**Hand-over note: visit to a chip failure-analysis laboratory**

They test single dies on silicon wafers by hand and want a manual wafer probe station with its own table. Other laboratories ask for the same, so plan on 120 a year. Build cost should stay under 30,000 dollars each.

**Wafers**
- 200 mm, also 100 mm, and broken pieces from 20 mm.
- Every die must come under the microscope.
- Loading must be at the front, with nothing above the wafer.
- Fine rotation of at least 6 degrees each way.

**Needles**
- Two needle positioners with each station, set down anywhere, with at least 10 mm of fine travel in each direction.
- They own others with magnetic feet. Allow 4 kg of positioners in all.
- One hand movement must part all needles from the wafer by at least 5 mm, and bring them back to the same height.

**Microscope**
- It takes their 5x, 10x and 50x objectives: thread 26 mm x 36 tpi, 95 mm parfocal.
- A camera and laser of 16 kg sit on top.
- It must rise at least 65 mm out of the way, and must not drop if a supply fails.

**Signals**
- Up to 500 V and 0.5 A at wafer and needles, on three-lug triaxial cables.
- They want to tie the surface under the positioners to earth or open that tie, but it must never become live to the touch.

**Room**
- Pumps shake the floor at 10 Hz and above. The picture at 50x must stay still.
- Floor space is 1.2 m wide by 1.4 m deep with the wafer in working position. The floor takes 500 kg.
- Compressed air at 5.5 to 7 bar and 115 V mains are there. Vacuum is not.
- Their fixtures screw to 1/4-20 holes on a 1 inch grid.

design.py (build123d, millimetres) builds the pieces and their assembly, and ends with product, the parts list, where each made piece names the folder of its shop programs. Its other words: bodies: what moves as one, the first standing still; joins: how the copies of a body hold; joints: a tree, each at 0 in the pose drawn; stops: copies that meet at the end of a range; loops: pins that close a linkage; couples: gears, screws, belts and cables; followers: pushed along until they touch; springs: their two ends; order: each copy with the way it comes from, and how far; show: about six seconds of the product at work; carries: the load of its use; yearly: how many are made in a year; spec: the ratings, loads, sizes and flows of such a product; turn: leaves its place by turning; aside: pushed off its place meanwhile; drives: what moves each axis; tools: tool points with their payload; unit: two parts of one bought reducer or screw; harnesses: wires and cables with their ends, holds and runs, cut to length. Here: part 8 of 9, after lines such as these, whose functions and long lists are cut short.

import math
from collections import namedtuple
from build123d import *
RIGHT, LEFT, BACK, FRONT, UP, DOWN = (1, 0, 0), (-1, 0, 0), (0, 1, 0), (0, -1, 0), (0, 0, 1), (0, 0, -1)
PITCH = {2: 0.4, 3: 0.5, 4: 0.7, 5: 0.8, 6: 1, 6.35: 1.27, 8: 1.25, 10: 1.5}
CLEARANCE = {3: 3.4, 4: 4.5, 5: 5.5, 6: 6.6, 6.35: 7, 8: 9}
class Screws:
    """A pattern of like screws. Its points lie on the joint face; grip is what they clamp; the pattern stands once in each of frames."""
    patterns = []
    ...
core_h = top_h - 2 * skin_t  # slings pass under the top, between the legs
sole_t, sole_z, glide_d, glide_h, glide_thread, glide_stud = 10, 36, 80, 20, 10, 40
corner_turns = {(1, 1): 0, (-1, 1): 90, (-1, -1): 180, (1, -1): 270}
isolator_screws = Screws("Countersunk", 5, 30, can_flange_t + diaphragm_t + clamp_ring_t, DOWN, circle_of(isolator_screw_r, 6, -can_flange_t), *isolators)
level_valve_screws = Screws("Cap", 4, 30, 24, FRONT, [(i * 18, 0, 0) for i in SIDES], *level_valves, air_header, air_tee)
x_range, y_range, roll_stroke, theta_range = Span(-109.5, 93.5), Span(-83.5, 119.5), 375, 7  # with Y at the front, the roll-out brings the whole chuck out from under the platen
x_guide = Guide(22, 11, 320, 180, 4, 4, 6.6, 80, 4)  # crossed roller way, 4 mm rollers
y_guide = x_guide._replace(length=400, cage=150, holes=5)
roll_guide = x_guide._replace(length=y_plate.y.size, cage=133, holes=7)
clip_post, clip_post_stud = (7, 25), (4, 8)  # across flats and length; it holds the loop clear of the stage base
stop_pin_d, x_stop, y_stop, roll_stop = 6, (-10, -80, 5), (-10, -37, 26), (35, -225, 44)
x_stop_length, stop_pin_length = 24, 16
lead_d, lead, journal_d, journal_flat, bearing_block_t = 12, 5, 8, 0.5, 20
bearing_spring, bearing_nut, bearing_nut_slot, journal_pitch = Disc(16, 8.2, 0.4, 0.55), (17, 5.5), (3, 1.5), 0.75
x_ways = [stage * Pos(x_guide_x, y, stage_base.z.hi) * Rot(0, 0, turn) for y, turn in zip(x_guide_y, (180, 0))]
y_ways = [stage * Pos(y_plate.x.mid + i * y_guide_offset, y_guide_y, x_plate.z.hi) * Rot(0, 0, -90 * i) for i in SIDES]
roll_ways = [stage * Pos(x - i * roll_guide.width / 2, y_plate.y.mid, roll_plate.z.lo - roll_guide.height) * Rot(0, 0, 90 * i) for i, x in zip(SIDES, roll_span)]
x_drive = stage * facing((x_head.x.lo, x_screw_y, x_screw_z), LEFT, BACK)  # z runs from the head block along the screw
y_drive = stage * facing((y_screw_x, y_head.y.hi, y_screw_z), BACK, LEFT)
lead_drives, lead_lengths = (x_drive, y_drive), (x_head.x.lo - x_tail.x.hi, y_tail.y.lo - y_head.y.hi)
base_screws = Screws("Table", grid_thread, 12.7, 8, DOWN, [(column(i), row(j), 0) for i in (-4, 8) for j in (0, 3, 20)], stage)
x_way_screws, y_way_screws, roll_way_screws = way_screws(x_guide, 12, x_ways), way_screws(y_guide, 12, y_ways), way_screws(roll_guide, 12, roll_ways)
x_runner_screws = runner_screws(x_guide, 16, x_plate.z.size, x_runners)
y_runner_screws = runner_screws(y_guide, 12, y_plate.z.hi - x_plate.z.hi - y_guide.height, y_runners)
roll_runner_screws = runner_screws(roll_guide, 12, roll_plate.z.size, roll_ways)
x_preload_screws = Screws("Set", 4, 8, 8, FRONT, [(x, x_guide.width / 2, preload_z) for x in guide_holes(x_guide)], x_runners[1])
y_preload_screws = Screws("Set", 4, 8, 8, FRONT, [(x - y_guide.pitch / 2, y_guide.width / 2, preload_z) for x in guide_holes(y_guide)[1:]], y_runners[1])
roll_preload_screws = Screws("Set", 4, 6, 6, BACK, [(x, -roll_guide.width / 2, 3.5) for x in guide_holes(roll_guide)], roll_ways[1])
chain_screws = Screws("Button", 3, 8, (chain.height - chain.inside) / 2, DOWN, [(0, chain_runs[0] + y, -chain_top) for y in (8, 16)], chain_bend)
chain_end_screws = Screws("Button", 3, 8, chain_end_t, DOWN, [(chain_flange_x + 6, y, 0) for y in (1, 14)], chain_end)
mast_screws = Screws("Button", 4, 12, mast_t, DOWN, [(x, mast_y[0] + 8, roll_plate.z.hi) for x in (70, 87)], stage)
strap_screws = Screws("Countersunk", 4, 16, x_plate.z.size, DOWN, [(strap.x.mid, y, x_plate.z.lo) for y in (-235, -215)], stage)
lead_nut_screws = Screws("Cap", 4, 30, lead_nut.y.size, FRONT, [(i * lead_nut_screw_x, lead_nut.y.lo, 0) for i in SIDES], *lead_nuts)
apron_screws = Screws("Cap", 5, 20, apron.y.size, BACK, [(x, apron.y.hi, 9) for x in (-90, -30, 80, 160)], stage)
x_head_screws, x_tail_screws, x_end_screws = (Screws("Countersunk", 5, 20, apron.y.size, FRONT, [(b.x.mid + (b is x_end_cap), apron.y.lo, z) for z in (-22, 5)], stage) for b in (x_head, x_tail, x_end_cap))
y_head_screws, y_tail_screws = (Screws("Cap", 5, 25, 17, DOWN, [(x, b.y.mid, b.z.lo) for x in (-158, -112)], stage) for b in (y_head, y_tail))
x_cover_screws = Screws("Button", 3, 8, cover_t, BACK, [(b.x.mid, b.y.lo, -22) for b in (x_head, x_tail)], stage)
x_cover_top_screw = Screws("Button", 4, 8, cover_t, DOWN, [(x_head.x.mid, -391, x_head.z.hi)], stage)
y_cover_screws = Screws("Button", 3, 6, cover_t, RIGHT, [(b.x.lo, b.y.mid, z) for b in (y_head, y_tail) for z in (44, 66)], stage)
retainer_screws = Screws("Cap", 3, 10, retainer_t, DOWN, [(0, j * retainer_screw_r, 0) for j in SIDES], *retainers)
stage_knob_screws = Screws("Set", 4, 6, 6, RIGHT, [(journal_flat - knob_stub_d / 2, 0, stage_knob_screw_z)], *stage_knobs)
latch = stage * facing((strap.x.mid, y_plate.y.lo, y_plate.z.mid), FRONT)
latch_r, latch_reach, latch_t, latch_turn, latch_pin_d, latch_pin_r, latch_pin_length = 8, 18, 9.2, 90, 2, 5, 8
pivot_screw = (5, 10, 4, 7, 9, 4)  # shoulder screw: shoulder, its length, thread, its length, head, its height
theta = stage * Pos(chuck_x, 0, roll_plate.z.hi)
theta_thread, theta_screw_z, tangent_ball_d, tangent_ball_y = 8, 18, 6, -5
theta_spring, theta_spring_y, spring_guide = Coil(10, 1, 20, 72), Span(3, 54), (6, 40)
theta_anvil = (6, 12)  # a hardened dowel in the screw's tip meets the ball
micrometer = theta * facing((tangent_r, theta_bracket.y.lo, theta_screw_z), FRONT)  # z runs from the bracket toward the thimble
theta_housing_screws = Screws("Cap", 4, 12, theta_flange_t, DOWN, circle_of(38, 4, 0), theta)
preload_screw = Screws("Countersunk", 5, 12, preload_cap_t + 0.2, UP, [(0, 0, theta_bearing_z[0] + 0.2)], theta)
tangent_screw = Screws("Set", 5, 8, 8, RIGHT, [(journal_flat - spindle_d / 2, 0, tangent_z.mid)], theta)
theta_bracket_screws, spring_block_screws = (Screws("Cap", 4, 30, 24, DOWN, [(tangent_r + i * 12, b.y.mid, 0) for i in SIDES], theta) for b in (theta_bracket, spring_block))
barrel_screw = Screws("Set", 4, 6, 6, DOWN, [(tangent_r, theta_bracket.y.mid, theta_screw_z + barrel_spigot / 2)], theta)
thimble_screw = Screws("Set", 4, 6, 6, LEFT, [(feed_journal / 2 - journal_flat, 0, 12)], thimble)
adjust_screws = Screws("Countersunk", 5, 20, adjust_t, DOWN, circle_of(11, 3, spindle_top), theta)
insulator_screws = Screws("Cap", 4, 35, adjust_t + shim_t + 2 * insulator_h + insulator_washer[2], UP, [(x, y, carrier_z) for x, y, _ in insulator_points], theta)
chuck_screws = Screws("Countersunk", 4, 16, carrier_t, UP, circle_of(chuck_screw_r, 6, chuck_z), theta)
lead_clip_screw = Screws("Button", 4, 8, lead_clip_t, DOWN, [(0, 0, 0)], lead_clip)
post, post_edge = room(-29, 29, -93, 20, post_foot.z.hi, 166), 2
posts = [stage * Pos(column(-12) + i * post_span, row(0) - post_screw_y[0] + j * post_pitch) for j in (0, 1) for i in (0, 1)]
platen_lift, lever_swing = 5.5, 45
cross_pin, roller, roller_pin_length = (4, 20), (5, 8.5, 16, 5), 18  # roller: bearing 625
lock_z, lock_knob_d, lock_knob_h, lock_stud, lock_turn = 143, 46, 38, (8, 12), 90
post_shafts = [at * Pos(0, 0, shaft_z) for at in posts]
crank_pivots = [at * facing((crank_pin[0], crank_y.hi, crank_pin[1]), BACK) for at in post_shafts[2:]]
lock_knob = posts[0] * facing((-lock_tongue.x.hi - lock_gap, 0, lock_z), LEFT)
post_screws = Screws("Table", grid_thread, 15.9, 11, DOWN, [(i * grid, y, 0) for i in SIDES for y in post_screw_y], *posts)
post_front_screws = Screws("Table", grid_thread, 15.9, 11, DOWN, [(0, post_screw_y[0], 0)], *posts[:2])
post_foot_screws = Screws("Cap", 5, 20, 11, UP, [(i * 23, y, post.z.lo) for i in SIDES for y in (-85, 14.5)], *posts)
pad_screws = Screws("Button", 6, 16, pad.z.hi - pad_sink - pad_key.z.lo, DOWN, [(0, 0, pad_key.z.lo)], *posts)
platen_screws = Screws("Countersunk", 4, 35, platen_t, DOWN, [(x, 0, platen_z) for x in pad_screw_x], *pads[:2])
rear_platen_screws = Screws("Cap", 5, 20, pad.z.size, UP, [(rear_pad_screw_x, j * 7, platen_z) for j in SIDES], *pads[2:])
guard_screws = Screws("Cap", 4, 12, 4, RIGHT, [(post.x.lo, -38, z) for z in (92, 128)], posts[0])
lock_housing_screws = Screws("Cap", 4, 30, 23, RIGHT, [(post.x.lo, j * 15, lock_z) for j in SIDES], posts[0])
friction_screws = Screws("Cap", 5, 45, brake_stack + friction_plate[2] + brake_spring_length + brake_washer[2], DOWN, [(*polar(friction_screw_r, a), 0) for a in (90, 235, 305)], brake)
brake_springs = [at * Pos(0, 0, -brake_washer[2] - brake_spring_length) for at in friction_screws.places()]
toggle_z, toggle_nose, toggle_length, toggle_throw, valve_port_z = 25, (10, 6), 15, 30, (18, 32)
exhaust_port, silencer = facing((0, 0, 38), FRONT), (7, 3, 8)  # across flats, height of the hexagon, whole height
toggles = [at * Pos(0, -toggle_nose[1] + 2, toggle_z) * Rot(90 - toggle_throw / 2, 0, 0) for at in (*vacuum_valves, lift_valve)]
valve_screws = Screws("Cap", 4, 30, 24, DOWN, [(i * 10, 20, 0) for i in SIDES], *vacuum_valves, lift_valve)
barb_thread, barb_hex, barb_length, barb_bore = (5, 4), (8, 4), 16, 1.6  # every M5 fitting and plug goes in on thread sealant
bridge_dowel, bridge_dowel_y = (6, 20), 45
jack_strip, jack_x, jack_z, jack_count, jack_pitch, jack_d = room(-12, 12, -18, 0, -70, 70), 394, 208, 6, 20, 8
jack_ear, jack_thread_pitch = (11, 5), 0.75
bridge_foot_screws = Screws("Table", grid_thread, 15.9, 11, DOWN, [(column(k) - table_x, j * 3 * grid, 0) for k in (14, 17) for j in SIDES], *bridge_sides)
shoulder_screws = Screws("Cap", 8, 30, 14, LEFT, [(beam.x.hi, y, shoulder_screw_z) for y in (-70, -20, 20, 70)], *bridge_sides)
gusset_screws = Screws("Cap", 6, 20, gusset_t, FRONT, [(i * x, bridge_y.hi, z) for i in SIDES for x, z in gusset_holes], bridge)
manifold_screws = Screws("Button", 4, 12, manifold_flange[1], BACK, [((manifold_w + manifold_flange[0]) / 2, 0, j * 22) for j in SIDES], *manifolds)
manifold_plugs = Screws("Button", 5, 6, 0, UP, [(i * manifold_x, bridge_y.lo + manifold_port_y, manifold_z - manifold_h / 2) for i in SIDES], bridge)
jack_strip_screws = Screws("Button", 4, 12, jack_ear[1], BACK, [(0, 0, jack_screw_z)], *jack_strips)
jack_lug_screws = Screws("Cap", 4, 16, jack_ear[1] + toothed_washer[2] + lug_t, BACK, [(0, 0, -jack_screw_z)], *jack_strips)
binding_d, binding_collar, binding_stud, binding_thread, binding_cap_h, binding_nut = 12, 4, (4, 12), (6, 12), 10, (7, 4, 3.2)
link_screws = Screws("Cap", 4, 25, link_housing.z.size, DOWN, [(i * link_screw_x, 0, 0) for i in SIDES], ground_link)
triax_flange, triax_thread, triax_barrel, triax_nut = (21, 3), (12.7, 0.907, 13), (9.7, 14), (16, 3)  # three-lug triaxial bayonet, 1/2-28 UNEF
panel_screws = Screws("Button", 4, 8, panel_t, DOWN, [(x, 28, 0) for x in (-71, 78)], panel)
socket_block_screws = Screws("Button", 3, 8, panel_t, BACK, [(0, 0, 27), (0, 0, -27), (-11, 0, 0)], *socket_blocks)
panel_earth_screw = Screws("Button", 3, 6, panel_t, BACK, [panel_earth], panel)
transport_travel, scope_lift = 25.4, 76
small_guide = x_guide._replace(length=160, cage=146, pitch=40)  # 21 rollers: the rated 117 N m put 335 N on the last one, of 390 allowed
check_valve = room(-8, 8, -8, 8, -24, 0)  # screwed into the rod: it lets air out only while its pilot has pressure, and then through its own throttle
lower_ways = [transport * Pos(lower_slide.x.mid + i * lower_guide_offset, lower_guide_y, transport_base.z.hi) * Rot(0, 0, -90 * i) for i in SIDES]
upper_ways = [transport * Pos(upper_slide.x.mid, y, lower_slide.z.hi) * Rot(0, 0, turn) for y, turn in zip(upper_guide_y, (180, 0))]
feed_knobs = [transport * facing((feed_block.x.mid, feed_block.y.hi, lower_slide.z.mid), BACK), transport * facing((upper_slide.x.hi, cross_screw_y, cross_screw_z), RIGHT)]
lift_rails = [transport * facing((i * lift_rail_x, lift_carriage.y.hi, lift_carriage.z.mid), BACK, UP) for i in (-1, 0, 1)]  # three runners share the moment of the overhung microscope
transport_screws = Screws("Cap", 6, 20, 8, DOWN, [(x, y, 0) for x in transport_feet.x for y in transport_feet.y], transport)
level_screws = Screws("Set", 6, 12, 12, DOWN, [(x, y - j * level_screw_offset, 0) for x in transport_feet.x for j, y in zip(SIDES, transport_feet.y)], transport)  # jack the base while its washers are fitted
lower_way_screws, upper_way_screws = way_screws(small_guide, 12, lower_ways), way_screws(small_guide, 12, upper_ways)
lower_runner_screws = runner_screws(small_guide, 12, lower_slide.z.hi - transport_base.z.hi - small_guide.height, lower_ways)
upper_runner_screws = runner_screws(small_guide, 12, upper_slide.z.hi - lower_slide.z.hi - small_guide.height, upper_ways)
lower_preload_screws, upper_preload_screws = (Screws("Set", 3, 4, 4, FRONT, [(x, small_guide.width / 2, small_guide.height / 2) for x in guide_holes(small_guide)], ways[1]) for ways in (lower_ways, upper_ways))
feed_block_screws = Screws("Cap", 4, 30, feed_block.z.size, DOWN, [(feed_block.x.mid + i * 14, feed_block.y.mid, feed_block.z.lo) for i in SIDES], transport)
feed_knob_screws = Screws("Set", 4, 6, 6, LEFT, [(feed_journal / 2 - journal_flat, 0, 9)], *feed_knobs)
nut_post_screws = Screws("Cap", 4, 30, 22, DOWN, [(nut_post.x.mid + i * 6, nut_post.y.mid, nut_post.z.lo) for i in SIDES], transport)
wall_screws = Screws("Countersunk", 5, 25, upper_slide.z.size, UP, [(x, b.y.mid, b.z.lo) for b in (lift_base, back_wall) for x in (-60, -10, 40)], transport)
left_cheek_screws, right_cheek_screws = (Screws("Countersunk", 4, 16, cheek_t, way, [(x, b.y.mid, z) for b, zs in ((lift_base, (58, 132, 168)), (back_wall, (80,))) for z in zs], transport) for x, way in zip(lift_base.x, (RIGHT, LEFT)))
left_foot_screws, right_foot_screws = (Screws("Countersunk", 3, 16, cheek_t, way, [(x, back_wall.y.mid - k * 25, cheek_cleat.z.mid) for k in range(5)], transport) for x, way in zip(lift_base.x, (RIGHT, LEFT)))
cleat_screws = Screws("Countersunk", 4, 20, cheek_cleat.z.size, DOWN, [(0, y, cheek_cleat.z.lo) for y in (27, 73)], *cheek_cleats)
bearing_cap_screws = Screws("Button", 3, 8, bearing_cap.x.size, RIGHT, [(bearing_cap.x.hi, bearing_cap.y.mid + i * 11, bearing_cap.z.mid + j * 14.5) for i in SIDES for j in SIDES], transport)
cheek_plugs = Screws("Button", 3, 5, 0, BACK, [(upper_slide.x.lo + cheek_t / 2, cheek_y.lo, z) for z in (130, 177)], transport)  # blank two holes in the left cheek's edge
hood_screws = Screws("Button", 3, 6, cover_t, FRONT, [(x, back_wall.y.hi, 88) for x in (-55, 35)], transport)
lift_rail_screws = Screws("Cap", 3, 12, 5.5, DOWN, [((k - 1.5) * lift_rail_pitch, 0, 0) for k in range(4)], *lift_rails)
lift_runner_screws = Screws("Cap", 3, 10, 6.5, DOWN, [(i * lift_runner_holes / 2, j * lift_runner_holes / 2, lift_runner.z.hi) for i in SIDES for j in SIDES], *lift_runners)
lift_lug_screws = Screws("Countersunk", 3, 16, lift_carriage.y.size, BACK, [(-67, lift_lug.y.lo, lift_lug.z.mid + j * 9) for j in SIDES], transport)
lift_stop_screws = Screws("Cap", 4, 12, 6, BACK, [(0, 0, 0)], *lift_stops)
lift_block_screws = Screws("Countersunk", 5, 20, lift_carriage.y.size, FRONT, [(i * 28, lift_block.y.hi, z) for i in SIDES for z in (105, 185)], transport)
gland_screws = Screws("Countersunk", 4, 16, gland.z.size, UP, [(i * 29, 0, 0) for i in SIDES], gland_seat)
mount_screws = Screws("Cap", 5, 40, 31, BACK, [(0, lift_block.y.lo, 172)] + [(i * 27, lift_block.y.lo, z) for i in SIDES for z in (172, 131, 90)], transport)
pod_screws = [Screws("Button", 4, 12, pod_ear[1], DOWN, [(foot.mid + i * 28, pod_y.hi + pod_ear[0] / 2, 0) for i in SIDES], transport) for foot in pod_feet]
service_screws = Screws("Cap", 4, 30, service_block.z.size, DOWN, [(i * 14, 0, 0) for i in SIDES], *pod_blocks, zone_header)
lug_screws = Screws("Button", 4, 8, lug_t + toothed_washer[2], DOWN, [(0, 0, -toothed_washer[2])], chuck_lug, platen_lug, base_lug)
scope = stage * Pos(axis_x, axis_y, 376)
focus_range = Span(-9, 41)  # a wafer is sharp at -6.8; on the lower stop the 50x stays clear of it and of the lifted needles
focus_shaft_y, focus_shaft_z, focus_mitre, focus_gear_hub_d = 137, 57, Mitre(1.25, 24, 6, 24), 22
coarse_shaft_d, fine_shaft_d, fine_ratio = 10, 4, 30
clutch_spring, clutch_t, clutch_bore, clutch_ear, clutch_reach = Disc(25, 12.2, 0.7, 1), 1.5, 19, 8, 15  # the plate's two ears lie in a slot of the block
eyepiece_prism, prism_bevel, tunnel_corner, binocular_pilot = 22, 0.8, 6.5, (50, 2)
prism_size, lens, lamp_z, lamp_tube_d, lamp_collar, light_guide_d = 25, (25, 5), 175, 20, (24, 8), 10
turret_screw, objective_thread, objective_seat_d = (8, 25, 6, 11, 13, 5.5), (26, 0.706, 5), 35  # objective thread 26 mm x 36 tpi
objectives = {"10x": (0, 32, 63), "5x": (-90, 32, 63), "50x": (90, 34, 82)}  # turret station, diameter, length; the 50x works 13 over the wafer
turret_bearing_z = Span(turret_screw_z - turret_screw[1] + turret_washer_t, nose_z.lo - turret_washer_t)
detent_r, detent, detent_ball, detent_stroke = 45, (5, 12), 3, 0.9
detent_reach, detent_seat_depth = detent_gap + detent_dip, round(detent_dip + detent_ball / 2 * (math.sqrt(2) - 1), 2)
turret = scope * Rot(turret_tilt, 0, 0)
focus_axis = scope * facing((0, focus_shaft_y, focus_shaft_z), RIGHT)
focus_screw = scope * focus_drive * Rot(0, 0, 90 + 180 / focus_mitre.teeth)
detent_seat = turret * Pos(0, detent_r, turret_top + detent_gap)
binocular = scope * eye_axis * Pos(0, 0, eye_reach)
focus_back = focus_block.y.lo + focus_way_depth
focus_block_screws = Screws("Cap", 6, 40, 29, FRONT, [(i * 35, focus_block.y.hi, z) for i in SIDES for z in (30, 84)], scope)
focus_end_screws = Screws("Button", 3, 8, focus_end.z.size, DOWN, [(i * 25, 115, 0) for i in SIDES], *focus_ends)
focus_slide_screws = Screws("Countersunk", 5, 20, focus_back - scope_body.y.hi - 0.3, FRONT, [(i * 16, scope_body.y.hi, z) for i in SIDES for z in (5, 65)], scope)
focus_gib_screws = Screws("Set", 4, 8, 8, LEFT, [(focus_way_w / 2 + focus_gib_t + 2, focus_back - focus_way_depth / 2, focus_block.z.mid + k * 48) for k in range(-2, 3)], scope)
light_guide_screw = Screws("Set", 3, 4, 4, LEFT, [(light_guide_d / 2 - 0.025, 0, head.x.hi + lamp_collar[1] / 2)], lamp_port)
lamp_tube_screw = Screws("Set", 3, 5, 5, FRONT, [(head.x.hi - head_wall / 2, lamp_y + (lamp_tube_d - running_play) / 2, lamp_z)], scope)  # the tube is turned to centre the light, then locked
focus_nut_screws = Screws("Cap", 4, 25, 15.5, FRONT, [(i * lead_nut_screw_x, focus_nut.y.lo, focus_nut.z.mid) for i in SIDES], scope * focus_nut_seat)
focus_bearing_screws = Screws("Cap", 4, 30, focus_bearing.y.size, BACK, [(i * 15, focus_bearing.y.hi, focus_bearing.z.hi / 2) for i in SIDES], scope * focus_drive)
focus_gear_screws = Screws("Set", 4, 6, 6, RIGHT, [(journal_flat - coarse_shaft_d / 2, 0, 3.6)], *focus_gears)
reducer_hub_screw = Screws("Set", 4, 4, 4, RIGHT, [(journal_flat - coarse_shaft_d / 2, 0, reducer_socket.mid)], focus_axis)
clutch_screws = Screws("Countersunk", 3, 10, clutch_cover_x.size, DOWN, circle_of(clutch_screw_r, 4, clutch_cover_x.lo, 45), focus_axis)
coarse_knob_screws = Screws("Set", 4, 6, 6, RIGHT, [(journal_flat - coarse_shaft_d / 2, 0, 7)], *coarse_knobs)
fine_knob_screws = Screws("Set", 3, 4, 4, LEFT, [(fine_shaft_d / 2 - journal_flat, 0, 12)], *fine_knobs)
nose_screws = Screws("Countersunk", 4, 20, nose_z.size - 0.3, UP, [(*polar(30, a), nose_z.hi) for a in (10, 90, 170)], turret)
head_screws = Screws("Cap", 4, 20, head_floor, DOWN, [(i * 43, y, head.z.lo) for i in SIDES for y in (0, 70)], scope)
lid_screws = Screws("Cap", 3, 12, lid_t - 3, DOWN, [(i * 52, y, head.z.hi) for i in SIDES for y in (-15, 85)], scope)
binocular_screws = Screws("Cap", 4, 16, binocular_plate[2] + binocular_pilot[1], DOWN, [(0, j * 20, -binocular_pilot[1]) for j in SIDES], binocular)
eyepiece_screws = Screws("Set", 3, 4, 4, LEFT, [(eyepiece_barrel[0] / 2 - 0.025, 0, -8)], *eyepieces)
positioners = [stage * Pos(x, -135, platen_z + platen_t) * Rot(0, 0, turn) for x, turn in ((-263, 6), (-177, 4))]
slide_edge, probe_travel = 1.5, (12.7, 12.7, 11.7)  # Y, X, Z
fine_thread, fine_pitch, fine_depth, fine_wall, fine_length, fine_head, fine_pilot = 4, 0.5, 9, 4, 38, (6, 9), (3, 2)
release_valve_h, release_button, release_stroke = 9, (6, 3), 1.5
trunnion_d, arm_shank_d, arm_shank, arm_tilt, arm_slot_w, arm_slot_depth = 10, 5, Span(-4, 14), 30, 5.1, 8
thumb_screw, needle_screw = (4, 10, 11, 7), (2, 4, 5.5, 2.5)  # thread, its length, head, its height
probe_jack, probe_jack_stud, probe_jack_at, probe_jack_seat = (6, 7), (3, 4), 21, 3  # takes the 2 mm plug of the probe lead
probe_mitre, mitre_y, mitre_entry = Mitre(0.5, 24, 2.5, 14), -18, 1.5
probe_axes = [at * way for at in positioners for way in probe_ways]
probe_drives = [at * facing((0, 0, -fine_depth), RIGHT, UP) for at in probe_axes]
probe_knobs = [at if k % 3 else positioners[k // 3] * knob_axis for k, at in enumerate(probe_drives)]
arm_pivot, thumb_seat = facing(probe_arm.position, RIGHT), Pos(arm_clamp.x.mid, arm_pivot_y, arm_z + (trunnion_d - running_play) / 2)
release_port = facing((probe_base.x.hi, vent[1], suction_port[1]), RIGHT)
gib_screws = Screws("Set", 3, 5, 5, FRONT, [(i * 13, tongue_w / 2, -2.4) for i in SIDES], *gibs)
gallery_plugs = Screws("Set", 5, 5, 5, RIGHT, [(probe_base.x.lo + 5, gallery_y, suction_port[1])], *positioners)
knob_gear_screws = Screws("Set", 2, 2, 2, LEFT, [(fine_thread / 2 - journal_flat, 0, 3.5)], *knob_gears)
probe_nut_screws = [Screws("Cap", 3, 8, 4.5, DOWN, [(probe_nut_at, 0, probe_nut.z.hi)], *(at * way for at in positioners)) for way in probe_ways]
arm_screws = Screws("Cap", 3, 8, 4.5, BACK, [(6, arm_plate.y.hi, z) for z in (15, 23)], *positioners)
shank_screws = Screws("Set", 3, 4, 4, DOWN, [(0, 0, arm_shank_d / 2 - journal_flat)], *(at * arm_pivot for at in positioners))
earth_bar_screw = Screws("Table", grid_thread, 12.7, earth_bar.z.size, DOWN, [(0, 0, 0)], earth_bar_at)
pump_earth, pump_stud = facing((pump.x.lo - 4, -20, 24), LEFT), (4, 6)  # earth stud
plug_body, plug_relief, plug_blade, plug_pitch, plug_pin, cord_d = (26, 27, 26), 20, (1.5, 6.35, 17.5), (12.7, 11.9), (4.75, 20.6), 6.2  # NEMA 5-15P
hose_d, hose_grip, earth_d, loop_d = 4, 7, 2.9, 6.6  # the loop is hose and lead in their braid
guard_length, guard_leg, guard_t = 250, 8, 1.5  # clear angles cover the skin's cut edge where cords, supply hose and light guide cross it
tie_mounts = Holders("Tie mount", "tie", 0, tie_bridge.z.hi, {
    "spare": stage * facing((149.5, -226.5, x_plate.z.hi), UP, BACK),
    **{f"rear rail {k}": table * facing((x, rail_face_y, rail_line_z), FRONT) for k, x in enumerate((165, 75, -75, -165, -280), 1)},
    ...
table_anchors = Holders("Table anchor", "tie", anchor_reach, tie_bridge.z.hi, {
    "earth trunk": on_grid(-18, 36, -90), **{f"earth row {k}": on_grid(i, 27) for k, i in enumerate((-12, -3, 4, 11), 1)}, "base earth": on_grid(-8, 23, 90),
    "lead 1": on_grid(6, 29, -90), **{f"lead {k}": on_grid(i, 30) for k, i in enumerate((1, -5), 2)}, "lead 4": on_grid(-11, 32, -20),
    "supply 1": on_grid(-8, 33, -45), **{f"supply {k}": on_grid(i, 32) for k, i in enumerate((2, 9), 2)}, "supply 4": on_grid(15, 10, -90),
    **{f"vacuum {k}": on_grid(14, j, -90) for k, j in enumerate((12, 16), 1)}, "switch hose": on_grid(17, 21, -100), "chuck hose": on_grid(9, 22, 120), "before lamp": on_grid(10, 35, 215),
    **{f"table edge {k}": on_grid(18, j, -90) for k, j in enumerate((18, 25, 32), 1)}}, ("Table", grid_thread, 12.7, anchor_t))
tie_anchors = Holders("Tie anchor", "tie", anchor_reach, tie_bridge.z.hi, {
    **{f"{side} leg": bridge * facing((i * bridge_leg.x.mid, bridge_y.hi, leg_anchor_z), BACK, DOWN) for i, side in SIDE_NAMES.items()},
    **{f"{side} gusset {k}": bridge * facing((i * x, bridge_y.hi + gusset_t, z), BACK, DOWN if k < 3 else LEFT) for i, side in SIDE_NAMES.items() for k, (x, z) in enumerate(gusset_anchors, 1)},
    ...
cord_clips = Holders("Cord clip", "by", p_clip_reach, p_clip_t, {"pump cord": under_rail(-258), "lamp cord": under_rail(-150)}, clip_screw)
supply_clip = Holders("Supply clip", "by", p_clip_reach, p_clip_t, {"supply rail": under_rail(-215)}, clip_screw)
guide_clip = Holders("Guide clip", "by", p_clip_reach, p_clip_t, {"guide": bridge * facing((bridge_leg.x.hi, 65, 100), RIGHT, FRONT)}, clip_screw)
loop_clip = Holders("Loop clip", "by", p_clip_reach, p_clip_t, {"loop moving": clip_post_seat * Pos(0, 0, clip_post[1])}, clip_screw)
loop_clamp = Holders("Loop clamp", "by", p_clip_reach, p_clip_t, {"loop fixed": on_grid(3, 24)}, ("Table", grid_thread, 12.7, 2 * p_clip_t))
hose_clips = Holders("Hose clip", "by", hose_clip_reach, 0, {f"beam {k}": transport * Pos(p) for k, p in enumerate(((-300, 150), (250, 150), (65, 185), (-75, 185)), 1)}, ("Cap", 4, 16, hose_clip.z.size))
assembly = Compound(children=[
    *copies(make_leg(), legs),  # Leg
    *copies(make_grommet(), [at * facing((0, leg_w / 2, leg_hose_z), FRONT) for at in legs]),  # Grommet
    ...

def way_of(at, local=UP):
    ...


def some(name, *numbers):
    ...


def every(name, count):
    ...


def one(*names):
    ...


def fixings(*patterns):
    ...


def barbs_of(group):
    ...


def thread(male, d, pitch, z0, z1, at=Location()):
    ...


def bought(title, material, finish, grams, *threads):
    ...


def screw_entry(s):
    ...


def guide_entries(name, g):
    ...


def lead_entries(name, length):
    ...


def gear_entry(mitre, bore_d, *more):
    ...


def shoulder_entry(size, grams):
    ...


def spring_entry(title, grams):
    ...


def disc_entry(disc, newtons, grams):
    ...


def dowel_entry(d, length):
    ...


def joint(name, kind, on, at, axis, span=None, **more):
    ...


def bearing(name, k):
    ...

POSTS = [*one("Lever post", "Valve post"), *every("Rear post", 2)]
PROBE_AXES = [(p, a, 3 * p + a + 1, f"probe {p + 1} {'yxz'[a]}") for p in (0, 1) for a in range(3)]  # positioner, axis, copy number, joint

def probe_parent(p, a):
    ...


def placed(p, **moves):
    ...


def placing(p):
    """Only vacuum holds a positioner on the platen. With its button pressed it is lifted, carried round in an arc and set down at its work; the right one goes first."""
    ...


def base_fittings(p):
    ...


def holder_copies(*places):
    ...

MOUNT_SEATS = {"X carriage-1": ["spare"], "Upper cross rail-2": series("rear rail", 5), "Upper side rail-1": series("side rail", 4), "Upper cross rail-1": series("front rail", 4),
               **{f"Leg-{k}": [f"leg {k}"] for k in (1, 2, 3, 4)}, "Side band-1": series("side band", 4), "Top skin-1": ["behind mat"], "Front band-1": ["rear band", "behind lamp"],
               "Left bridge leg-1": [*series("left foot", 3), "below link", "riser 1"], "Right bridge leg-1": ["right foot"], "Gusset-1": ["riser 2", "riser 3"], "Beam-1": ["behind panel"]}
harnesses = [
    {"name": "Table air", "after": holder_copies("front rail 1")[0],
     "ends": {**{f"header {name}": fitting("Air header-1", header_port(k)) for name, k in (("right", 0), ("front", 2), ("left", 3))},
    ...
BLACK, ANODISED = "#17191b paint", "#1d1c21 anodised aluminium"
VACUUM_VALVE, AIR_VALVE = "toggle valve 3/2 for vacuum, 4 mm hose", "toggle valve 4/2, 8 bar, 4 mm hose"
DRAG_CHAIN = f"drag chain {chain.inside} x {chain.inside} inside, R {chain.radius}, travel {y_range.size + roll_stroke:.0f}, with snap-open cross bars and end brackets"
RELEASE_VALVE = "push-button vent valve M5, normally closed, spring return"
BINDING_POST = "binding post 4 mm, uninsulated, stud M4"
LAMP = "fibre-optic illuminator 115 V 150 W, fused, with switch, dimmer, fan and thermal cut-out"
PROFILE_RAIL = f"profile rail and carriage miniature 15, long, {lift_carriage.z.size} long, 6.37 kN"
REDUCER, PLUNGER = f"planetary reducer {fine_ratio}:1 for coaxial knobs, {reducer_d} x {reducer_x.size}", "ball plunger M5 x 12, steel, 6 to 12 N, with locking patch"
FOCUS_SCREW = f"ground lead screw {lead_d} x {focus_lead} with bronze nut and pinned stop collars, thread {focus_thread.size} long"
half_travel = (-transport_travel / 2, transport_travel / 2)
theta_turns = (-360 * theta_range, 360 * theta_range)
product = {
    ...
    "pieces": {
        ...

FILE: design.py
        **{s.name: screw_entry(s) for s in Screws.patterns},

        **guide_entries("X", x_guide), **guide_entries("Y", y_guide), **guide_entries("Roll out", roll_guide), **guide_entries("Transport", small_guide),
        **lead_entries("X", lead_lengths[0]), **lead_entries("Y", lead_lengths[1]),
        **{name: {"bought": title} for name, title in {
            "Screw bearing inner": "BEARING 608", "Screw bearing outer": "BEARING 608", "Theta bearing inner": "BEARING 6805", "Theta bearing outer": "BEARING 6805", "Cam roller": "BEARING 625",
            "Turret bearing inner": "BEARING 688", "Turret bearing outer": "BEARING 688", "Post nut": "ISO4032 M4", "Panel nut": "ISO4032 M3", "Stop nut": "ISO4035 M8x1",
            "Brake washer": "ISO7089 M5", "Wave washer": "DIN137 M5", "Screw clip": "DIN6799 3.2", "Glide nut": "ISO4035 M10", "Lift rod nut": "ISO4035 M10", "Tangent ball": "BALL 6",
            "Inner zone seal": "ORING 66x2", "Middle zone seal": "ORING 118x2", "Outer zone seal": "ORING 164x2", "Piston seal": "ORING 35x3"}.items()},
        "Suction seal": bought("self-adhesive flat sealing ring 36 x 40 x 2, closed-cell EPDM foam", "foam", "black rubber", 0.1),
        "X stop pin": dowel_entry(stop_pin_d, x_stop_length), "Stop pin": dowel_entry(stop_pin_d, stop_pin_length), "Latch pin": dowel_entry(latch_pin_d, latch_pin_length),
        "Roller pin": dowel_entry(roller[0], roller_pin_length), "Bridge dowel": dowel_entry(*bridge_dowel), "Spring guide": dowel_entry(*spring_guide), "Theta anvil": dowel_entry(*theta_anvil),
        "Chuck shim": bought("shim ring 8 x 14 x 0.5, steel, DIN 988", "steel strip, cold rolled", "steel", 0.4),
        "Insulator washer": bought("large washer ISO7093 M4, 12 x 1, stainless", "stainless steel", "stainless steel", 0.8),
        "Lead clip": bought("nylon push-in cable clip for a 2 mm lead, M4", "PA6", "black plastic", 0.4),
        **{clips.name: bought(f"nylon P-clip for {d} mm, screw hole {CLEARANCE[clips.screws.d]}", "PA6", "black plastic", 1)
           for clips, d in ((cord_clips, cord_d), (supply_clip, hose_d), (guide_clip, light_guide_d), (loop_clip, loop_d), (loop_clamp, loop_d))},
        "Clip post": bought("hexagon spacer M4 x 25, male and female", "brass", "nickel", 8, thread(True, clip_post_stud[0], PITCH[4], 0, -clip_post_stud[1]),
                            thread(False, clip_post_stud[0], PITCH[4], clip_post[1], clip_post[1] - clip_post_stud[1])),
        "Edge guard": bought(f"self-adhesive edge guard, soft angle {guard_leg} x {guard_leg}, {guard_length} long", "pvc", "clear", 8),
        "Table anchor": bought("screw-down cable tie mount, for a 1/4 inch screw", "PA6", "black plastic", 0.7),
        "Tie anchor": bought("screw-down cable tie mount, for an M4 screw", "PA6", "black plastic", 0.7),
        "Lamp coupler": bought("moulded appliance coupler IEC 60320 C13, 125 V 10 A", "pvc", "black plastic", 22),
        "Banana plug": bought("4 mm banana plug, sprung, 16 A", "brass", "black plastic", 4),
        "Test plug": bought("2 mm test plug, sprung, 10 A", "brass", "brass", 1.5),
        "Triax plug": bought("triaxial cable plug, three-lug bayonet, crimp, with boot for 2 mm cable", "brass", "nickel", 16),
        "Mat snap": bought("moulded snap socket 10 mm of a mat's earthing cord", "pvc", "black plastic", 2),
        "Drag chain": bought(DRAG_CHAIN, "pa6 glass filled", "black plastic", 80),
        "Chain end": bought(DRAG_CHAIN, "pa6 glass filled", "black plastic", 5),
        "Bearing spring": disc_entry(bearing_spring, 154, 0.47), "Clutch spring": disc_entry(clutch_spring, 600, 2.05),
        "Bearing nut": bought(f"self-locking bearing nut M{journal_d} x {journal_pitch}, slotted", "steel", "steel", 7, thread(False, journal_d, journal_pitch, 0, bearing_nut[1])),
        "Focus wave washer": spring_entry("wave spring washer 10 x 16 x 0.2, for 10 mm shaft, 30 N", 0.19),
        "Screw wave washer": spring_entry("crest-to-crest wave spring for a 4 mm shaft, four turns of 0.15 strip, free height 2, 12 N at 1", 0.05),
        "Thrust washer": bought("ptfe washer M4, 4.3 x 9 x 0.8", "ptfe", "white plastic", 0.09),
        "Clip shim": bought("shim ring 4 x 8 x 0.5, steel, DIN 988", "steel strip, cold rolled", "steel", 0.15),
        "Tie mount": bought("self-adhesive cable tie mount 13 x 13", "PA6", "#cfcab0 plastic", 0.3),
        "Feed bush": bought("sintered bush 6 x 10 x 8", "sintered bronze", "bronze", 2.8),
        "Light guide tip": bought("fibre light guide 10 x 2000, least bend radius 50, its bent end ferrule", "stainless steel", "blackened steel", 40),
        "Release valve": bought(RELEASE_VALVE, "brass", "nickel", 4, thread(True, barb_thread[0], PITCH[5], 0, -barb_thread[1])),
        "Release button": bought(RELEASE_VALVE, "brass", "black plastic", 1),
        "Cross pin": bought("slotted spring pin ISO 8752 4 x 20, heavy duty, 11.24 kN", "spring steel", "oiled spring steel", 1.17),
        "Pivot screw": shoulder_entry(pivot_screw, 4),
        "Turret screw": shoulder_entry(turret_screw, 15),
        "Glide": bought("levelling glide M10 x 40 with hexagon 17, steel base 80, 300 kg", "steel", "blackened steel", 380, thread(True, glide_thread, PITCH[glide_thread], glide_h, glide_h + glide_stud)),
        "Grommet": bought("push-in grommet for a 12 mm hole in a 4.8 mm wall", "rubber EPDM", "black rubber", 1),
        "Toothed lock washer": bought("toothed lock washer DIN 6797 M4", "spring steel", "zinc steel", 0.14),
        "Diaphragm": bought("rolling diaphragm 100 x 84, fabric-reinforced NBR", "rubber NBR", "black rubber", 24),
        "Level valve": bought("height control valve with sensing arm, 7 bar", "aluminium", "black paint", 180),
        "Air header": bought("filter regulator with four outlets, set to 4.8 bar", "aluminium", "black paint", 200),
        "Air tee": bought("tee block, 4 mm hose, 8 bar", "aluminium", "black paint", 45),
        "Honeycomb core": bought(f"steel honeycomb core 1008 x 1100 x {core_h}, foil 0.25, with sealed troughs under the holes", "steel", "zinc steel", 21000),
        "Mat stud": bought("earthing stud 10 mm, self-adhesive", "brass", "nickel", 3),
        "Illuminator": bought(LAMP, "steel", "#e2e0d0 paint", 3000),
        "Illuminator fan cover": bought(LAMP, "aluminium", BLACK, 200),
        "Vacuum pump": bought("diaphragm vacuum pump 115 V 15 W, 400 mm Hg, fused, with switch and intake filter", "steel", BLACK, 1300, thread(True, pump_stud[0], PITCH[4], 0, pump_stud[1], pump_earth)),
        "Pump foot": bought("self-adhesive gel foot 14 x 12, 2 N/mm", "silicone", "black rubber", 1.5),
        "Earth bar": bought("earth terminal bar, seven ways of 2.5 mm2 and stud M6", "brass", "nickel", 86),
        "Mains plug": bought("moulded earthed plug 5-15P, 125 V 10 A", "pvc", "black plastic", 27),
        "Hole plug": bought("hole plug 22 mm, flat head 28", "PA6", "black plastic", 2),
        "Vacuum valve": bought(VACUUM_VALVE, "aluminium", BLACK, 95),
        "Vacuum toggle": bought(VACUUM_VALVE, "brass", "black plastic", 2),
        "Air valve": bought(AIR_VALVE, "aluminium", BLACK, 140, thread(False, barb_thread[0], PITCH[5], 0, -barb_thread[1] - 2, exhaust_port)),
        "Silencer": bought("exhaust silencer M5, sintered bronze", "brass", "brass", 2, thread(True, barb_thread[0], PITCH[5], 0, -barb_thread[1])),
        "Air toggle": bought(AIR_VALVE, "brass", "nickel", 2),
        "Hose barb": bought("hose barb M5, for 4 mm hose", "brass", "brass", 4, thread(True, barb_thread[0], PITCH[5], 0, -barb_thread[1])),
        "Shut coupling": bought("self-sealing coupling M5, for 4 mm hose", "brass", "brass", 4, thread(True, barb_thread[0], PITCH[5], 0, -barb_thread[1])),
        "Hose elbow": bought("banjo hose elbow M5, for 4 mm hose", "brass", "brass", 11, thread(True, barb_thread[0], PITCH[5], 0, -barb_thread[1])),
        "Hose clip": bought("hose saddle for 4 mm hose", "PA6", "black plastic", 2),
        "Cable lug": bought("ring terminal M4", "copper", "tin", 1),
        "Panel lug": bought("ring terminal M3", "copper", "tin", 1),
        "Panel lock washer": bought("toothed lock washer DIN 6797 M3", "spring steel", "zinc steel", 0.05),
        "Shaft bush": bought("sintered bush 12 x 18 x 8", "sintered bronze", "bronze", 8),
        "Ball bush": bought("linear ball bush 20 x 32 x 80, long, 1400 N", "bearing steel", "ground steel", 180),
        "Lock knob": bought("knurled knob 46 with stud M8 x 12", "steel", "black plastic", 90, thread(True, lock_stud[0], PITCH[lock_stud[0]], 0, lock_stud[1])),
        "Earth jack": bought("4 mm earthing socket, M8 x 0.75", "brass", "blackened steel", 5, thread(True, jack_d, jack_thread_pitch, 0, -15)),
        "Binding post": bought(BINDING_POST, "brass", "nickel", 6, thread(True, binding_stud[0], PITCH[binding_stud[0]], 0, -binding_stud[1]),
                               thread(True, binding_thread[0], jack_thread_pitch, binding_collar, binding_collar + binding_thread[1])),
        "Post cap": bought(BINDING_POST, "brass", "nickel", 7, thread(False, binding_thread[0], jack_thread_pitch, 0, binding_cap_h)),
        "Diode board": bought("circuit board 36 x 15 x 1.6 with two opposed rectifier diodes, SMB, 3 A, at most 1.2 V", "FR4", "green plastic", 1.7),
        "Lift restrictor": bought("twin one-way flow restrictor, 4 mm hose", "aluminium", "aluminium", 70),
        "Lift check valve": bought("air-piloted check valve with exhaust throttle, M5, 10 bar", "aluminium", "black paint", 22, thread(True, barb_thread[0], PITCH[5], 0, barb_thread[1]),
                                   thread(False, barb_thread[0], PITCH[5], check_valve.z.lo, check_valve.z.lo + barb_thread[1] + 2)),
        "Vacuum header": bought("three-way distributor block, 4 mm hose", "aluminium", "aluminium", 70),
        "Zone header": bought("four-way distributor block, 4 mm hose", "aluminium", "aluminium", 70),
        "Triax socket": bought("triaxial bulkhead feed-through, three-lug", "brass", "nickel", 24, thread(True, *triax_thread[:2], 0, -triax_thread[2])),
        "Triax nut": bought("panel nut 1/2-28 UNEF", "brass", "nickel", 2, thread(False, *triax_thread[:2], 0, triax_nut[1])),
        "Lift rail": bought(PROFILE_RAIL, "bearing steel", "ground steel", 145),
        "Lift runner": bought(PROFILE_RAIL, "bearing steel", "ground steel", 92, *(thread(False, 3, PITCH[3], -6.5, -11.5, at) for at in lift_runner_screws.seats)),
        "Focus lead screw": bought(FOCUS_SCREW, "stainless steel", "ground steel", 75),
        "Focus lead nut": bought(FOCUS_SCREW, "bronze", "bronze", 70),
        "Focus gear": gear_entry(focus_mitre, coarse_shaft_d, "steel C45", "blackened steel", 33, thread(False, 4, PITCH[4], 0.5, -5.5, focus_gear_screws.seats[0])),
        "Reducer case": bought(REDUCER, "steel", "steel", 70),
        "Reducer output": bought(REDUCER, "steel", "steel", 34, thread(False, 4, PITCH[4], 0.2, -3.5, reducer_hub_screw.seats[0])),
        "Reducer input": bought(REDUCER, "steel", "steel", 4),
        "Tube lens": bought("achromatic tube lens 25, f 200", "glass", "clear", 7),
        "Condenser lens": bought("condenser lens 25, f 90", "glass", "clear", 6),
        "Beam splitter": bought("beam splitter cube 25, 50:50", "glass", "clear", 39),
        "Mirror prism": bought("right-angle prism 25, mirrored", "glass", "clear", 20),
        "Eyepiece prism": bought(f"Littrow prism {eyepiece_prism}, 30-60-90 degrees, long face mirrored and backed", "glass", "clear", 23),
        "Binocular tube": bought("binocular tube with prisms, for 30 mm eyepieces", "aluminium", BLACK, 750, *(thread(False, 3, PITCH[3], 4.5, -4, binocular.inverse() * at) for at in eyepiece_screws.places())),
        "Eyepiece": bought("wide-field eyepiece 10x, barrel 30", "aluminium", "#2b2c33 paint", 110),
        "Detent sleeve": bought(PLUNGER, "steel", "blackened steel", 1.2, thread(True, detent[0], PITCH[detent[0]], 0, detent[1])),
        "Detent ball": bought(PLUNGER, "steel", "steel", 0.1),
        **{f"Objective {power}": bought(f"long working distance objective {power}, 95 parfocal", "brass", "chrome", round(3.6 * length), thread(True, *objective_thread[:2], 0, objective_thread[2])) for power, (_, _, length) in objectives.items()},
        "Turret plug": bought("nosepiece dust plug 26 x 36 tpi", "acetal (POM)", "black plastic", 6, thread(True, *objective_thread[:2], 0, objective_thread[2])),
        "Thumb screw": bought("knurled thumb screw M4 x 10, head 11", "stainless steel", "stainless steel", 7, thread(True, thumb_screw[0], PITCH[thumb_screw[0]], 0, thumb_screw[1])),
        "Needle": bought("tungsten probe needle 0.5 x 51, tip bent 35 degrees, nickel-plated shank", "tungsten", "steel", 0.18),
        "Needle screw": bought("knurled thumb screw M2 x 4, head 5.5", "stainless steel", "stainless steel", 0.5, thread(True, needle_screw[0], PITCH[needle_screw[0]], 0, needle_screw[1])),
        "Screw gear": gear_entry(probe_mitre, fine_head[0], "brass", "brass", 3),
        "Knob gear": gear_entry(probe_mitre, fine_thread, "stainless steel", "stainless steel", 4, thread(False, 2, PITCH[2], 0.2, -1.5, knob_gear_screws.seats[0])),
        "Probe jack": bought("2 mm test socket, uninsulated, stud M3", "brass", "nickel", 1.4, thread(True, probe_jack_stud[0], PITCH[probe_jack_stud[0]], 0, -probe_jack_stud[1])),
    },
    "bodies": {
        "frame": one("Top skin"),
        "x": [*one("X carriage", "Drive strap", "X lead nut", "Y head block", "Y tail block", "Y cover", "Stop pin", "Clip post", "Drag chain"), *every("X runner", 2), *every("Y way", 2), *some("Screw bearing outer", 4, 5, 6), *lead_nut_screws.names(0),
              *some("Bearing retainer", 3, 4), "Bearing spacer-2", *retainer_screws.names(2, 3), *holder_copies("spare", "chain foot", "loop moving"),
              *fixings(x_runner_screws, x_preload_screws, y_way_screws, strap_screws, y_head_screws, y_tail_screws, y_cover_screws, chain_screws)],
        "x knob": [*one("X lead screw", "Bearing spring", "Bearing nut", "Stage knob"), *every("Screw bearing inner", 3), *stage_knob_screws.names(0)],
        "y": [*one("Y carriage", "Y lead nut", "Latch pin", "Pivot screw", "Wave washer"), "Stop pin-2", *every("Y runner", 2), *every("Roll out way", 2), *lead_nut_screws.names(1),
              *fixings(y_runner_screws, y_preload_screws, roll_way_screws, roll_preload_screws)],
        "y knob": ["Y lead screw-1", "Bearing spring-2", "Bearing nut-2", "Stage knob-2", *some("Screw bearing inner", 4, 5, 6), *stage_knob_screws.names(1)],
        "latch": one("Latch"),
        "roll-out": [*one("Roll out plate", "Theta housing", "Theta bracket", "Theta barrel", "Spring block", "Theta spring", "Spring guide", "Feed bush"), *every("Roll out runner", 2), *every("Theta bearing outer", 2), *every("Vacuum valve", 3),
                     *one("Zone header", "Chain mast", "Chain end"), *holder_copies("mast", "plate"), *service_screws.names(2), *valve_screws.names(0, 1, 2),
                     *fixings(roll_runner_screws, mast_screws, chain_end_screws, theta_housing_screws, theta_bracket_screws, barrel_screw, spring_block_screws)],
        "theta knob": [*one("Theta screw", "Theta anvil", "Thimble"), *thimble_screw.names()],
        "theta": [*one("Theta spindle", "Theta sleeve", "Preload cap", "Tangent arm", "Tangent ball", "Adjustment plate", "Chuck carrier", "Chuck", "Inner zone seal", "Middle zone seal", "Outer zone seal", "Cable lug", "Toothed lock washer"), *every("Insulator", 6),
                  *every("Theta bearing inner", 2), *every("Chuck shim", 3), *every("Insulator washer", 3), "Lead clip-1", *barbs_of("chuck"), *lug_screws.names(0), *fixings(lead_clip_screw, preload_screw, tangent_screw, adjust_screws, insulator_screws, chuck_screws)],
        **{f"zone {k}": [f"Vacuum toggle-{k}"] for k in (1, 2, 3)},
        "vacuum switch": ["Vacuum toggle-4"],
        "lift switch": one("Air toggle"),
        "lever": [*one("Lift shaft", "Lever", "Lever hub", "Friction disc", "Crank"), *some("Cam", 1, 3), *every("Cross pin", 5), "Cross pin-9", "Pivot screw-2"],
        "tie link": one("Tie link"),
        "right shaft": ["Lift shaft-2", "Crank-2", *some("Cam", 2, 4), *some("Cross pin", 6, 7, 8), "Pivot screw-3"],
        "platen lock": one("Lock knob"),
        "platen": [*one("Platen", "Lock pad", "Platen pad"), *every("Rear pad", 2), *every("Push rod", 4), *every("Cam roller", 4), *every("Roller pin", 4), "Cable lug-2", "Toothed lock washer-2", *lug_screws.names(1), *fixings(pad_screws, platen_screws, rear_platen_screws)],
        **{f"positioner {p + 1}": [*(f"{piece}-{p + 1}" for piece in ("Positioner base", "Suction seal", "Release valve")), *base_fittings(p), *gallery_plugs.names(p)] for p in (0, 1)},
        **{f"arm {p + 1}": [*(f"{piece}-{p + 1}" for piece in ("Arm trunnion", "Probe arm", "Needle", "Needle screw", "Probe jack")), *shank_screws.names(p)] for p in (0, 1)},
        **{f"release {k}": [f"Release button-{k}"] for k in (1, 2)},
        "scope y": [*one("Lower slide", "Feed nut", "Nut post", "Transport Y spring", "Transport X spring"), *every("Transport runner", 2), *some("Transport way", 3, 4), *fixings(lower_runner_screws, lower_preload_screws, upper_way_screws, nut_post_screws)],
        "scope y knob": [*one("Transport Y screw", "Transport knob"), *feed_knob_screws.names(0)],
        "scope x": [*one("Upper slide", "Lift base", "Back wall", "Left cheek", "Right cheek", "Bearing cap", "Hood", "Lift piston", "Piston seal", "Lift rod", "Lift rod nut", "Lift check valve"), *some("Transport runner", 3, 4), *every("Lift runner", 3),
                    *every("Lift stop", 2), *every("Cheek cleat", 2), *some("Feed bush", 3, 4), *barbs_of("lift"),
                    *fixings(upper_runner_screws, upper_preload_screws, wall_screws, cleat_screws, left_cheek_screws, right_cheek_screws, left_foot_screws, right_foot_screws, bearing_cap_screws, cheek_plugs, hood_screws, lift_runner_screws, lift_stop_screws)],
        "scope x knob": ["Transport X screw-1", "Transport knob-2", *every("Stop nut", 2), *feed_knob_screws.names(1)],
        "scope lift": [*one("Lift carriage", "Lift lug", "Lift cylinder", "Lift gland", "Mount plate", "Focus block", "Focus gib", "Focus screw block", "Reducer case"), *every("Lift rail", 3), *every("Focus end plate", 2), *every("Drag washer", 2),
                       *one("Clutch washer", "Clutch plate", "Clutch spring", "Clutch cover"),
                       *fixings(lift_rail_screws, lift_lug_screws, lift_block_screws, gland_screws, mount_screws, focus_block_screws, focus_gib_screws, focus_end_screws, focus_bearing_screws, clutch_screws)],
        "focus screw": ["Focus lead screw-1", "Focus gear-2", *focus_gear_screws.names(1)],
        "coarse knob": [*one("Coarse shaft", "Focus gear", "Reducer output"), *every("Coarse knob", 2), *every("Focus wave washer", 2), *focus_gear_screws.names(0), *fixings(reducer_hub_screw, coarse_knob_screws)],
        "fine knob": [*one("Fine shaft", "Reducer input"), *every("Fine knob", 2), *fine_knob_screws.names()],
        "focus": [*one("Microscope body", "Focus slide", "Focus lead nut", "Microscope head", "Head lid", "Lamp tube", "Tube lens", "Condenser lens", "Beam splitter", "Eyepiece prism", "Binocular tube", "Nosepiece", "Turret screw", "Turret sleeve", "Detent sleeve"),
                  *every("Mirror prism", 2), *every("Eyepiece", 2), *every("Turret bearing inner", 2), *every("Turret washer", 2), "Light guide tip-1",
                  *fixings(lamp_tube_screw, light_guide_screw, focus_slide_screws, focus_nut_screws, nose_screws, head_screws, lid_screws, binocular_screws, eyepiece_screws)],
        "turret": [*one("Turret", "Detent ring", "Turret plug", "Turret spacer", *(f"Objective {power}" for power in objectives)), *every("Turret bearing outer", 2)],
        "detent": one("Detent ball"),
        **{name: [f"Positioner {'YXZ'[a]} slide-{p + 1}", f"Positioner nut-{k}", f"Positioner gib-{k}", *gib_screws.names(k - 1), *probe_nut_screws[a].names(p),
                  *([f"Arm clamp-{p + 1}", f"Thumb screw-{p + 1}", *arm_screws.names(p)] if a == 2 else [])] for p, a, k, name in PROBE_AXES},
        **{f"{name} screw": [f"Positioner screw-{k}", f"Screw clip-{k}", f"Clip shim-{k}", f"Screw wave washer-{k}", *some("Thrust washer", 2 * k - 1, 2 * k), f"Positioner spring-{k}",
                             *([f"Positioner knob-{k}", f"Thrust collar-{k}"] if a else [f"Screw gear-{p + 1}"])] for p, a, k, name in PROBE_AXES},
        **{f"{name} knob": [f"Knob shaft-{p + 1}", f"Knob gear-{p + 1}", f"Positioner knob-{k}", f"Thrust collar-{k}", *knob_gear_screws.names(p)] for p, _, k, name in PROBE_AXES[::3]},
    },
    "joins": [
        *[[f"{piece}-{k}", f"Leg-{k}", "weld"] for piece in ("Sole plate", "Leg cap") for k in (1, 2, 3, 4)],  # the frame is MIG welded
        *[[f"{level} cross rail-{j + 1}", f"Leg-{2 * j + i + 1}", "weld"] for level in ("Upper", "Lower") for i in (0, 1) for j in (0, 1)],
        *[[f"{level} side rail-{i + 1}", f"Leg-{2 * j + i + 1}", "weld"] for level in ("Upper", "Lower") for i in (0, 1) for j in (0, 1)],
        *[[f"Brace-{k + 1}", rail, "weld"] for k, (i, j) in enumerate(corner_turns) for rail in (f"Lower side rail-{1 + (i > 0)}", f"Lower cross rail-{1 + (j > 0)}")],
        *[[f"Baffle-{k}", f"Isolator can-{k}", "glue"] for k in (1, 2, 3, 4)],
        *[[f"Isolator piston-{k}", f"Diaphragm-{k}", "glue"] for k in (1, 2, 3, 4)],
        *[["Bottom skin-1", piston, "rests"] for piston in every("Isolator piston", 4)],
        *[[piece, "Honeycomb core-1", "glue"] for piece in (*one("Bottom skin", "Top skin"), *every("Front band", 2), *every("Side band", 2))],
        *[[cap, skin, "glue"] for cap in every("Corner cap", 4) for skin in one("Bottom skin", "Top skin")],
        *[[piece, "Top skin-1", "rests"] for piece in one("Mat", "Illuminator") + every("Pump foot", 4)], ["Test plug-1", "Mat-1", "rests"], ["Mat snap-1", "Mat stud-1", "snap"],
        ["Lamp coupler-1", "Illuminator fan cover-1", "press"],  # its sprung contacts grip the inlet's pins
        *[[foot, "Vacuum pump-1", "glue"] for foot in every("Pump foot", 4)], *[[guard, "Top skin-1", "glue"] for guard in every("Edge guard", 2)],
        *[[mount, seat, "glue"] for seat, places in MOUNT_SEATS.items() for mount in holder_copies(*places)],  # acrylic foam pads, on faces wiped with alcohol
        ["Mat stud-1", "Mat-1", "glue"], ["Name plate-1", "X cover-1", "glue"], ["Rating plate-1", "X cover-1", "glue"], ["Hole plug-1", "X cover-1", "snap"],
        ["X stop pin-1", "Stage base-1", "press"], ["Latch pin-1", "Y carriage-1", "press"],
        *[[pin, seat, "press"] for pin, seat in zip(every("Stop pin", 3), one("X carriage", "Y carriage", "Transport base"))],
        # The bearings of the lead screws and the theta spindle's inner rings are a push fit, held by shoulders, retainers, lock nuts and the preload cap; the tail bearings float
        *[[f"Screw bearing inner-{3 * k + n}", f"{name} lead screw-1", "press"] for k, name in enumerate("XY") for n in (1, 2, 3)],
        *[[f"Screw bearing outer-{3 * k + n}", f"{name} {'tail' if n == 3 else 'head'} block-1", "press"] for k, name in enumerate("XY") for n in (1, 2, 3)],
        *[[ring, seat, "press"] for k in (1, 2) for ring, seat in zip(bearing("Theta", k), one("Theta spindle", "Theta housing"))],
        ["Tangent ball-1", "Tangent arm-1", "press"], ["Theta anvil-1", "Theta screw-1", "press"], ["Spring guide-1", "Spring block-1", "press"], ["Feed nut-1", "Lower slide-1", "press"],
        *[[bush, seat, "press"] for bush, seat in zip(every("Feed bush", 4), one("Theta barrel", "Feed block", "Left cheek", "Right cheek"))],
        *[[bush, seat, "press"] for bush, seat in zip(every("Shaft bush", 6), 2 * POSTS)], *[[bush, seat, "glue"] for bush, seat in zip(every("Ball bush", 4), POSTS)],
        *[[f"Cross pin-{k}", f"Lift shaft-{1 + (k > 5)}", "press"] for k in range(1, 9)], ["Cross pin-9", "Lever hub-1", "press"],
        *[[pin, "Beam-1", "press"] for pin in every("Bridge dowel", 4)],
        *[[f"Roller pin-{k}", f"{seat}-{k}", "press"] for seat in ("Push rod", "Cam roller") for k in (1, 2, 3, 4)],  # only a roller's inner ring sits on its pin; the outer one turns
        *[[f"{piece}-{k + 1}", leg, "weld"] for piece in ("Bridge foot", "Shoulder") for k, leg in enumerate(one("Left bridge leg", "Right bridge leg"))],  # TIG
        *[[screw, slide, "glue"] for screws, slide in zip((x_preload_screws, y_preload_screws, roll_preload_screws, lower_preload_screws, upper_preload_screws, focus_gib_screws, friction_screws),
                                                          one("X carriage", "Y carriage", "Y carriage", "Lower slide", "Upper slide", "Focus block", "Rear post")) for screw in screws.names()],  # thread locker keeps the adjusting screws set

        *[[screw, seat, "glue"] for screws, hubs in ((stage_knob_screws, every("Stage knob", 2)), (preload_screw, one("Theta spindle")), (tangent_screw, one("Tangent arm")), (thimble_screw, one("Thimble")),
                                                     (feed_knob_screws, every("Transport knob", 2)), (focus_gear_screws, every("Focus gear", 2)), (reducer_hub_screw, one("Reducer output")),
                                                     (coarse_knob_screws, every("Coarse knob", 2)), (fine_knob_screws, every("Fine knob", 2)), (knob_gear_screws, every("Knob gear", 2)))
          for screw, seat in zip(screws.names(), hubs)],  # and the screws of all that turns
        *[[screw, rod, "glue"] for screw, rod in zip(pad_screws.names(), every("Push rod", 4))],  # and those that the platen covers
        *[[screw, f"Positioner {'YXZ'[a]} slide-{p + 1}", "glue"] for p, a, k, _ in PROBE_AXES for screw in gib_screws.names(k - 1)],
        ["Detent ring-1", "Turret-1", "glue"], *[[ring, "Turret-1", "press"] for ring in every("Turret bearing outer", 2)],
        *[[glass, "Microscope head-1", "glue"] for glass in one("Tube lens", "Condenser lens", "Eyepiece prism")],
        *[[glass, "Microscope body-1", "glue"] for glass in one("Beam splitter", "Mirror prism")],
        ["Mirror prism-2", "Lamp tube-1", "glue"], *[[f"Suction seal-{k}", f"Positioner base-{k}", "glue"] for k in (1, 2)],
        *[[f"Positioner screw-{k}", f"Positioner knob-{k}" if a else f"Screw gear-{p + 1}", "press"] for p, a, k, _ in PROBE_AXES],
        *[[f"Knob shaft-{p + 1}", f"Positioner knob-{k}", "press"] for p, _, k, _ in PROBE_AXES[::3]],
    ],
    "joints": [
        joint("x", "slide", "frame", x_ways[0], RIGHT, x_range),
        joint("x knob", "hinge", "frame", x_drive, LEFT),
        joint("y", "slide", "x", y_ways[0], BACK, y_range),
        joint("y knob", "hinge", "x", y_drive, FRONT),
        joint("latch", "hinge", "y", latch, FRONT, (0, latch_turn), holds_by=["Wave washer-1", "Latch-1"]),
        joint("roll-out", "slide", "y", roll_ways[0], FRONT, (0, roll_stroke), after={"latch": latch_turn}),
        joint("theta knob", "screw", "roll-out", micrometer, BACK, theta_turns, pitch=PITCH[theta_thread]),
        joint("theta", "hinge", "roll-out", theta, UP, (-theta_range - 0.2, theta_range + 0.2)),  # the screw's stops end it; a hand can turn the chuck further against the spring
        *[joint(name, "hinge", on, at, way_of(at, RIGHT), (0, toggle_throw)) for at, (name, on) in zip(toggles, [*((f"zone {k}", "roll-out") for k in (1, 2, 3)), ("vacuum switch", "frame"), ("lift switch", "frame")])],
        joint("lever", "hinge", "frame", post_shafts[0], BACK, (0, lever_swing), holds_by=["Friction washer-2", "Friction disc-1"]),
        joint("tie link", "hinge", "lever", crank_pivots[0], BACK),
        joint("right shaft", "hinge", "frame", post_shafts[1], BACK),
        joint("platen lock", "screw", "frame", lock_knob, RIGHT, (-360 * lock_stud[1] / PITCH[lock_stud[0]], lock_turn), pitch=PITCH[lock_stud[0]], comes_out=True),
        joint("platen", "slide", "frame", posts[0] * Pos(0, 0, post.z.hi), UP, (0, platen_lift)),
        joint("scope y", "slide", "frame", lower_ways[0], BACK, half_travel),
        joint("scope y knob", "hinge", "frame", feed_knobs[0], FRONT),
        joint("scope x", "slide", "scope y", upper_ways[0], RIGHT, half_travel),
        joint("scope x knob", "hinge", "scope x", feed_knobs[1], RIGHT),
        joint("scope lift", "slide", "scope x", lift_rails[0], UP, (0, scope_lift)),
        joint("focus", "slide", "scope lift", scope * Pos(0, focus_back, focus_shaft_z), UP, focus_range, holds_by=one("Focus lead screw", "Focus lead nut")),  # the thread locks itself, and the drag washer keeps it from creeping
        joint("focus screw", "hinge", "scope lift", focus_screw, DOWN),
        joint("coarse knob", "hinge", "scope lift", focus_axis, LEFT),
        joint("fine knob", "hinge", "coarse knob", focus_axis, LEFT),
        joint("turret", "hinge", "focus", turret * Pos(0, 0, turret_bearing_z.mid), way_of(turret), holds_by=["Detent ball-1", "Detent ring-1"]),
        joint("detent", "slide", "focus", detent_seat, way_of(turret), (detent_reach - detent_stroke, detent_reach)),
        placing(1), placing(0),  # a positioner has no pivot and no stops: a hand sets it anywhere on the platen
        *[joint(f"release {k + 1}", "slide", f"positioner {k + 1}", at * release_port, way_of(at, LEFT), (0, release_stroke)) for k, at in enumerate(positioners)],
        *[joint(name, "slide", probe_parent(p, a), probe_axes[k - 1], way_of(probe_drives[k - 1]), (-probe_travel[a] / 2, probe_travel[a] / 2)) for p, a, k, name in PROBE_AXES],
        *[joint(f"{name} screw", "hinge", probe_parent(p, a), probe_drives[k - 1], way_of(probe_drives[k - 1], DOWN)) for p, a, k, name in PROBE_AXES],
        *[joint(f"{name} knob", "hinge", probe_parent(p, a), probe_knobs[k - 1], way_of(probe_knobs[k - 1], DOWN)) for p, a, k, name in PROBE_AXES[::3]],
        *[joint(f"arm {p + 1}", "hinge", f"probe {p + 1} z", at * arm_pivot, way_of(at, RIGHT), (0, arm_tilt), after={"scope lift": scope_lift, **placed(1), **placed(0)}, holds_by=[f"Thumb screw-{p + 1}", f"Arm trunnion-{p + 1}"])
          for p, at in enumerate(positioners)],
    ],
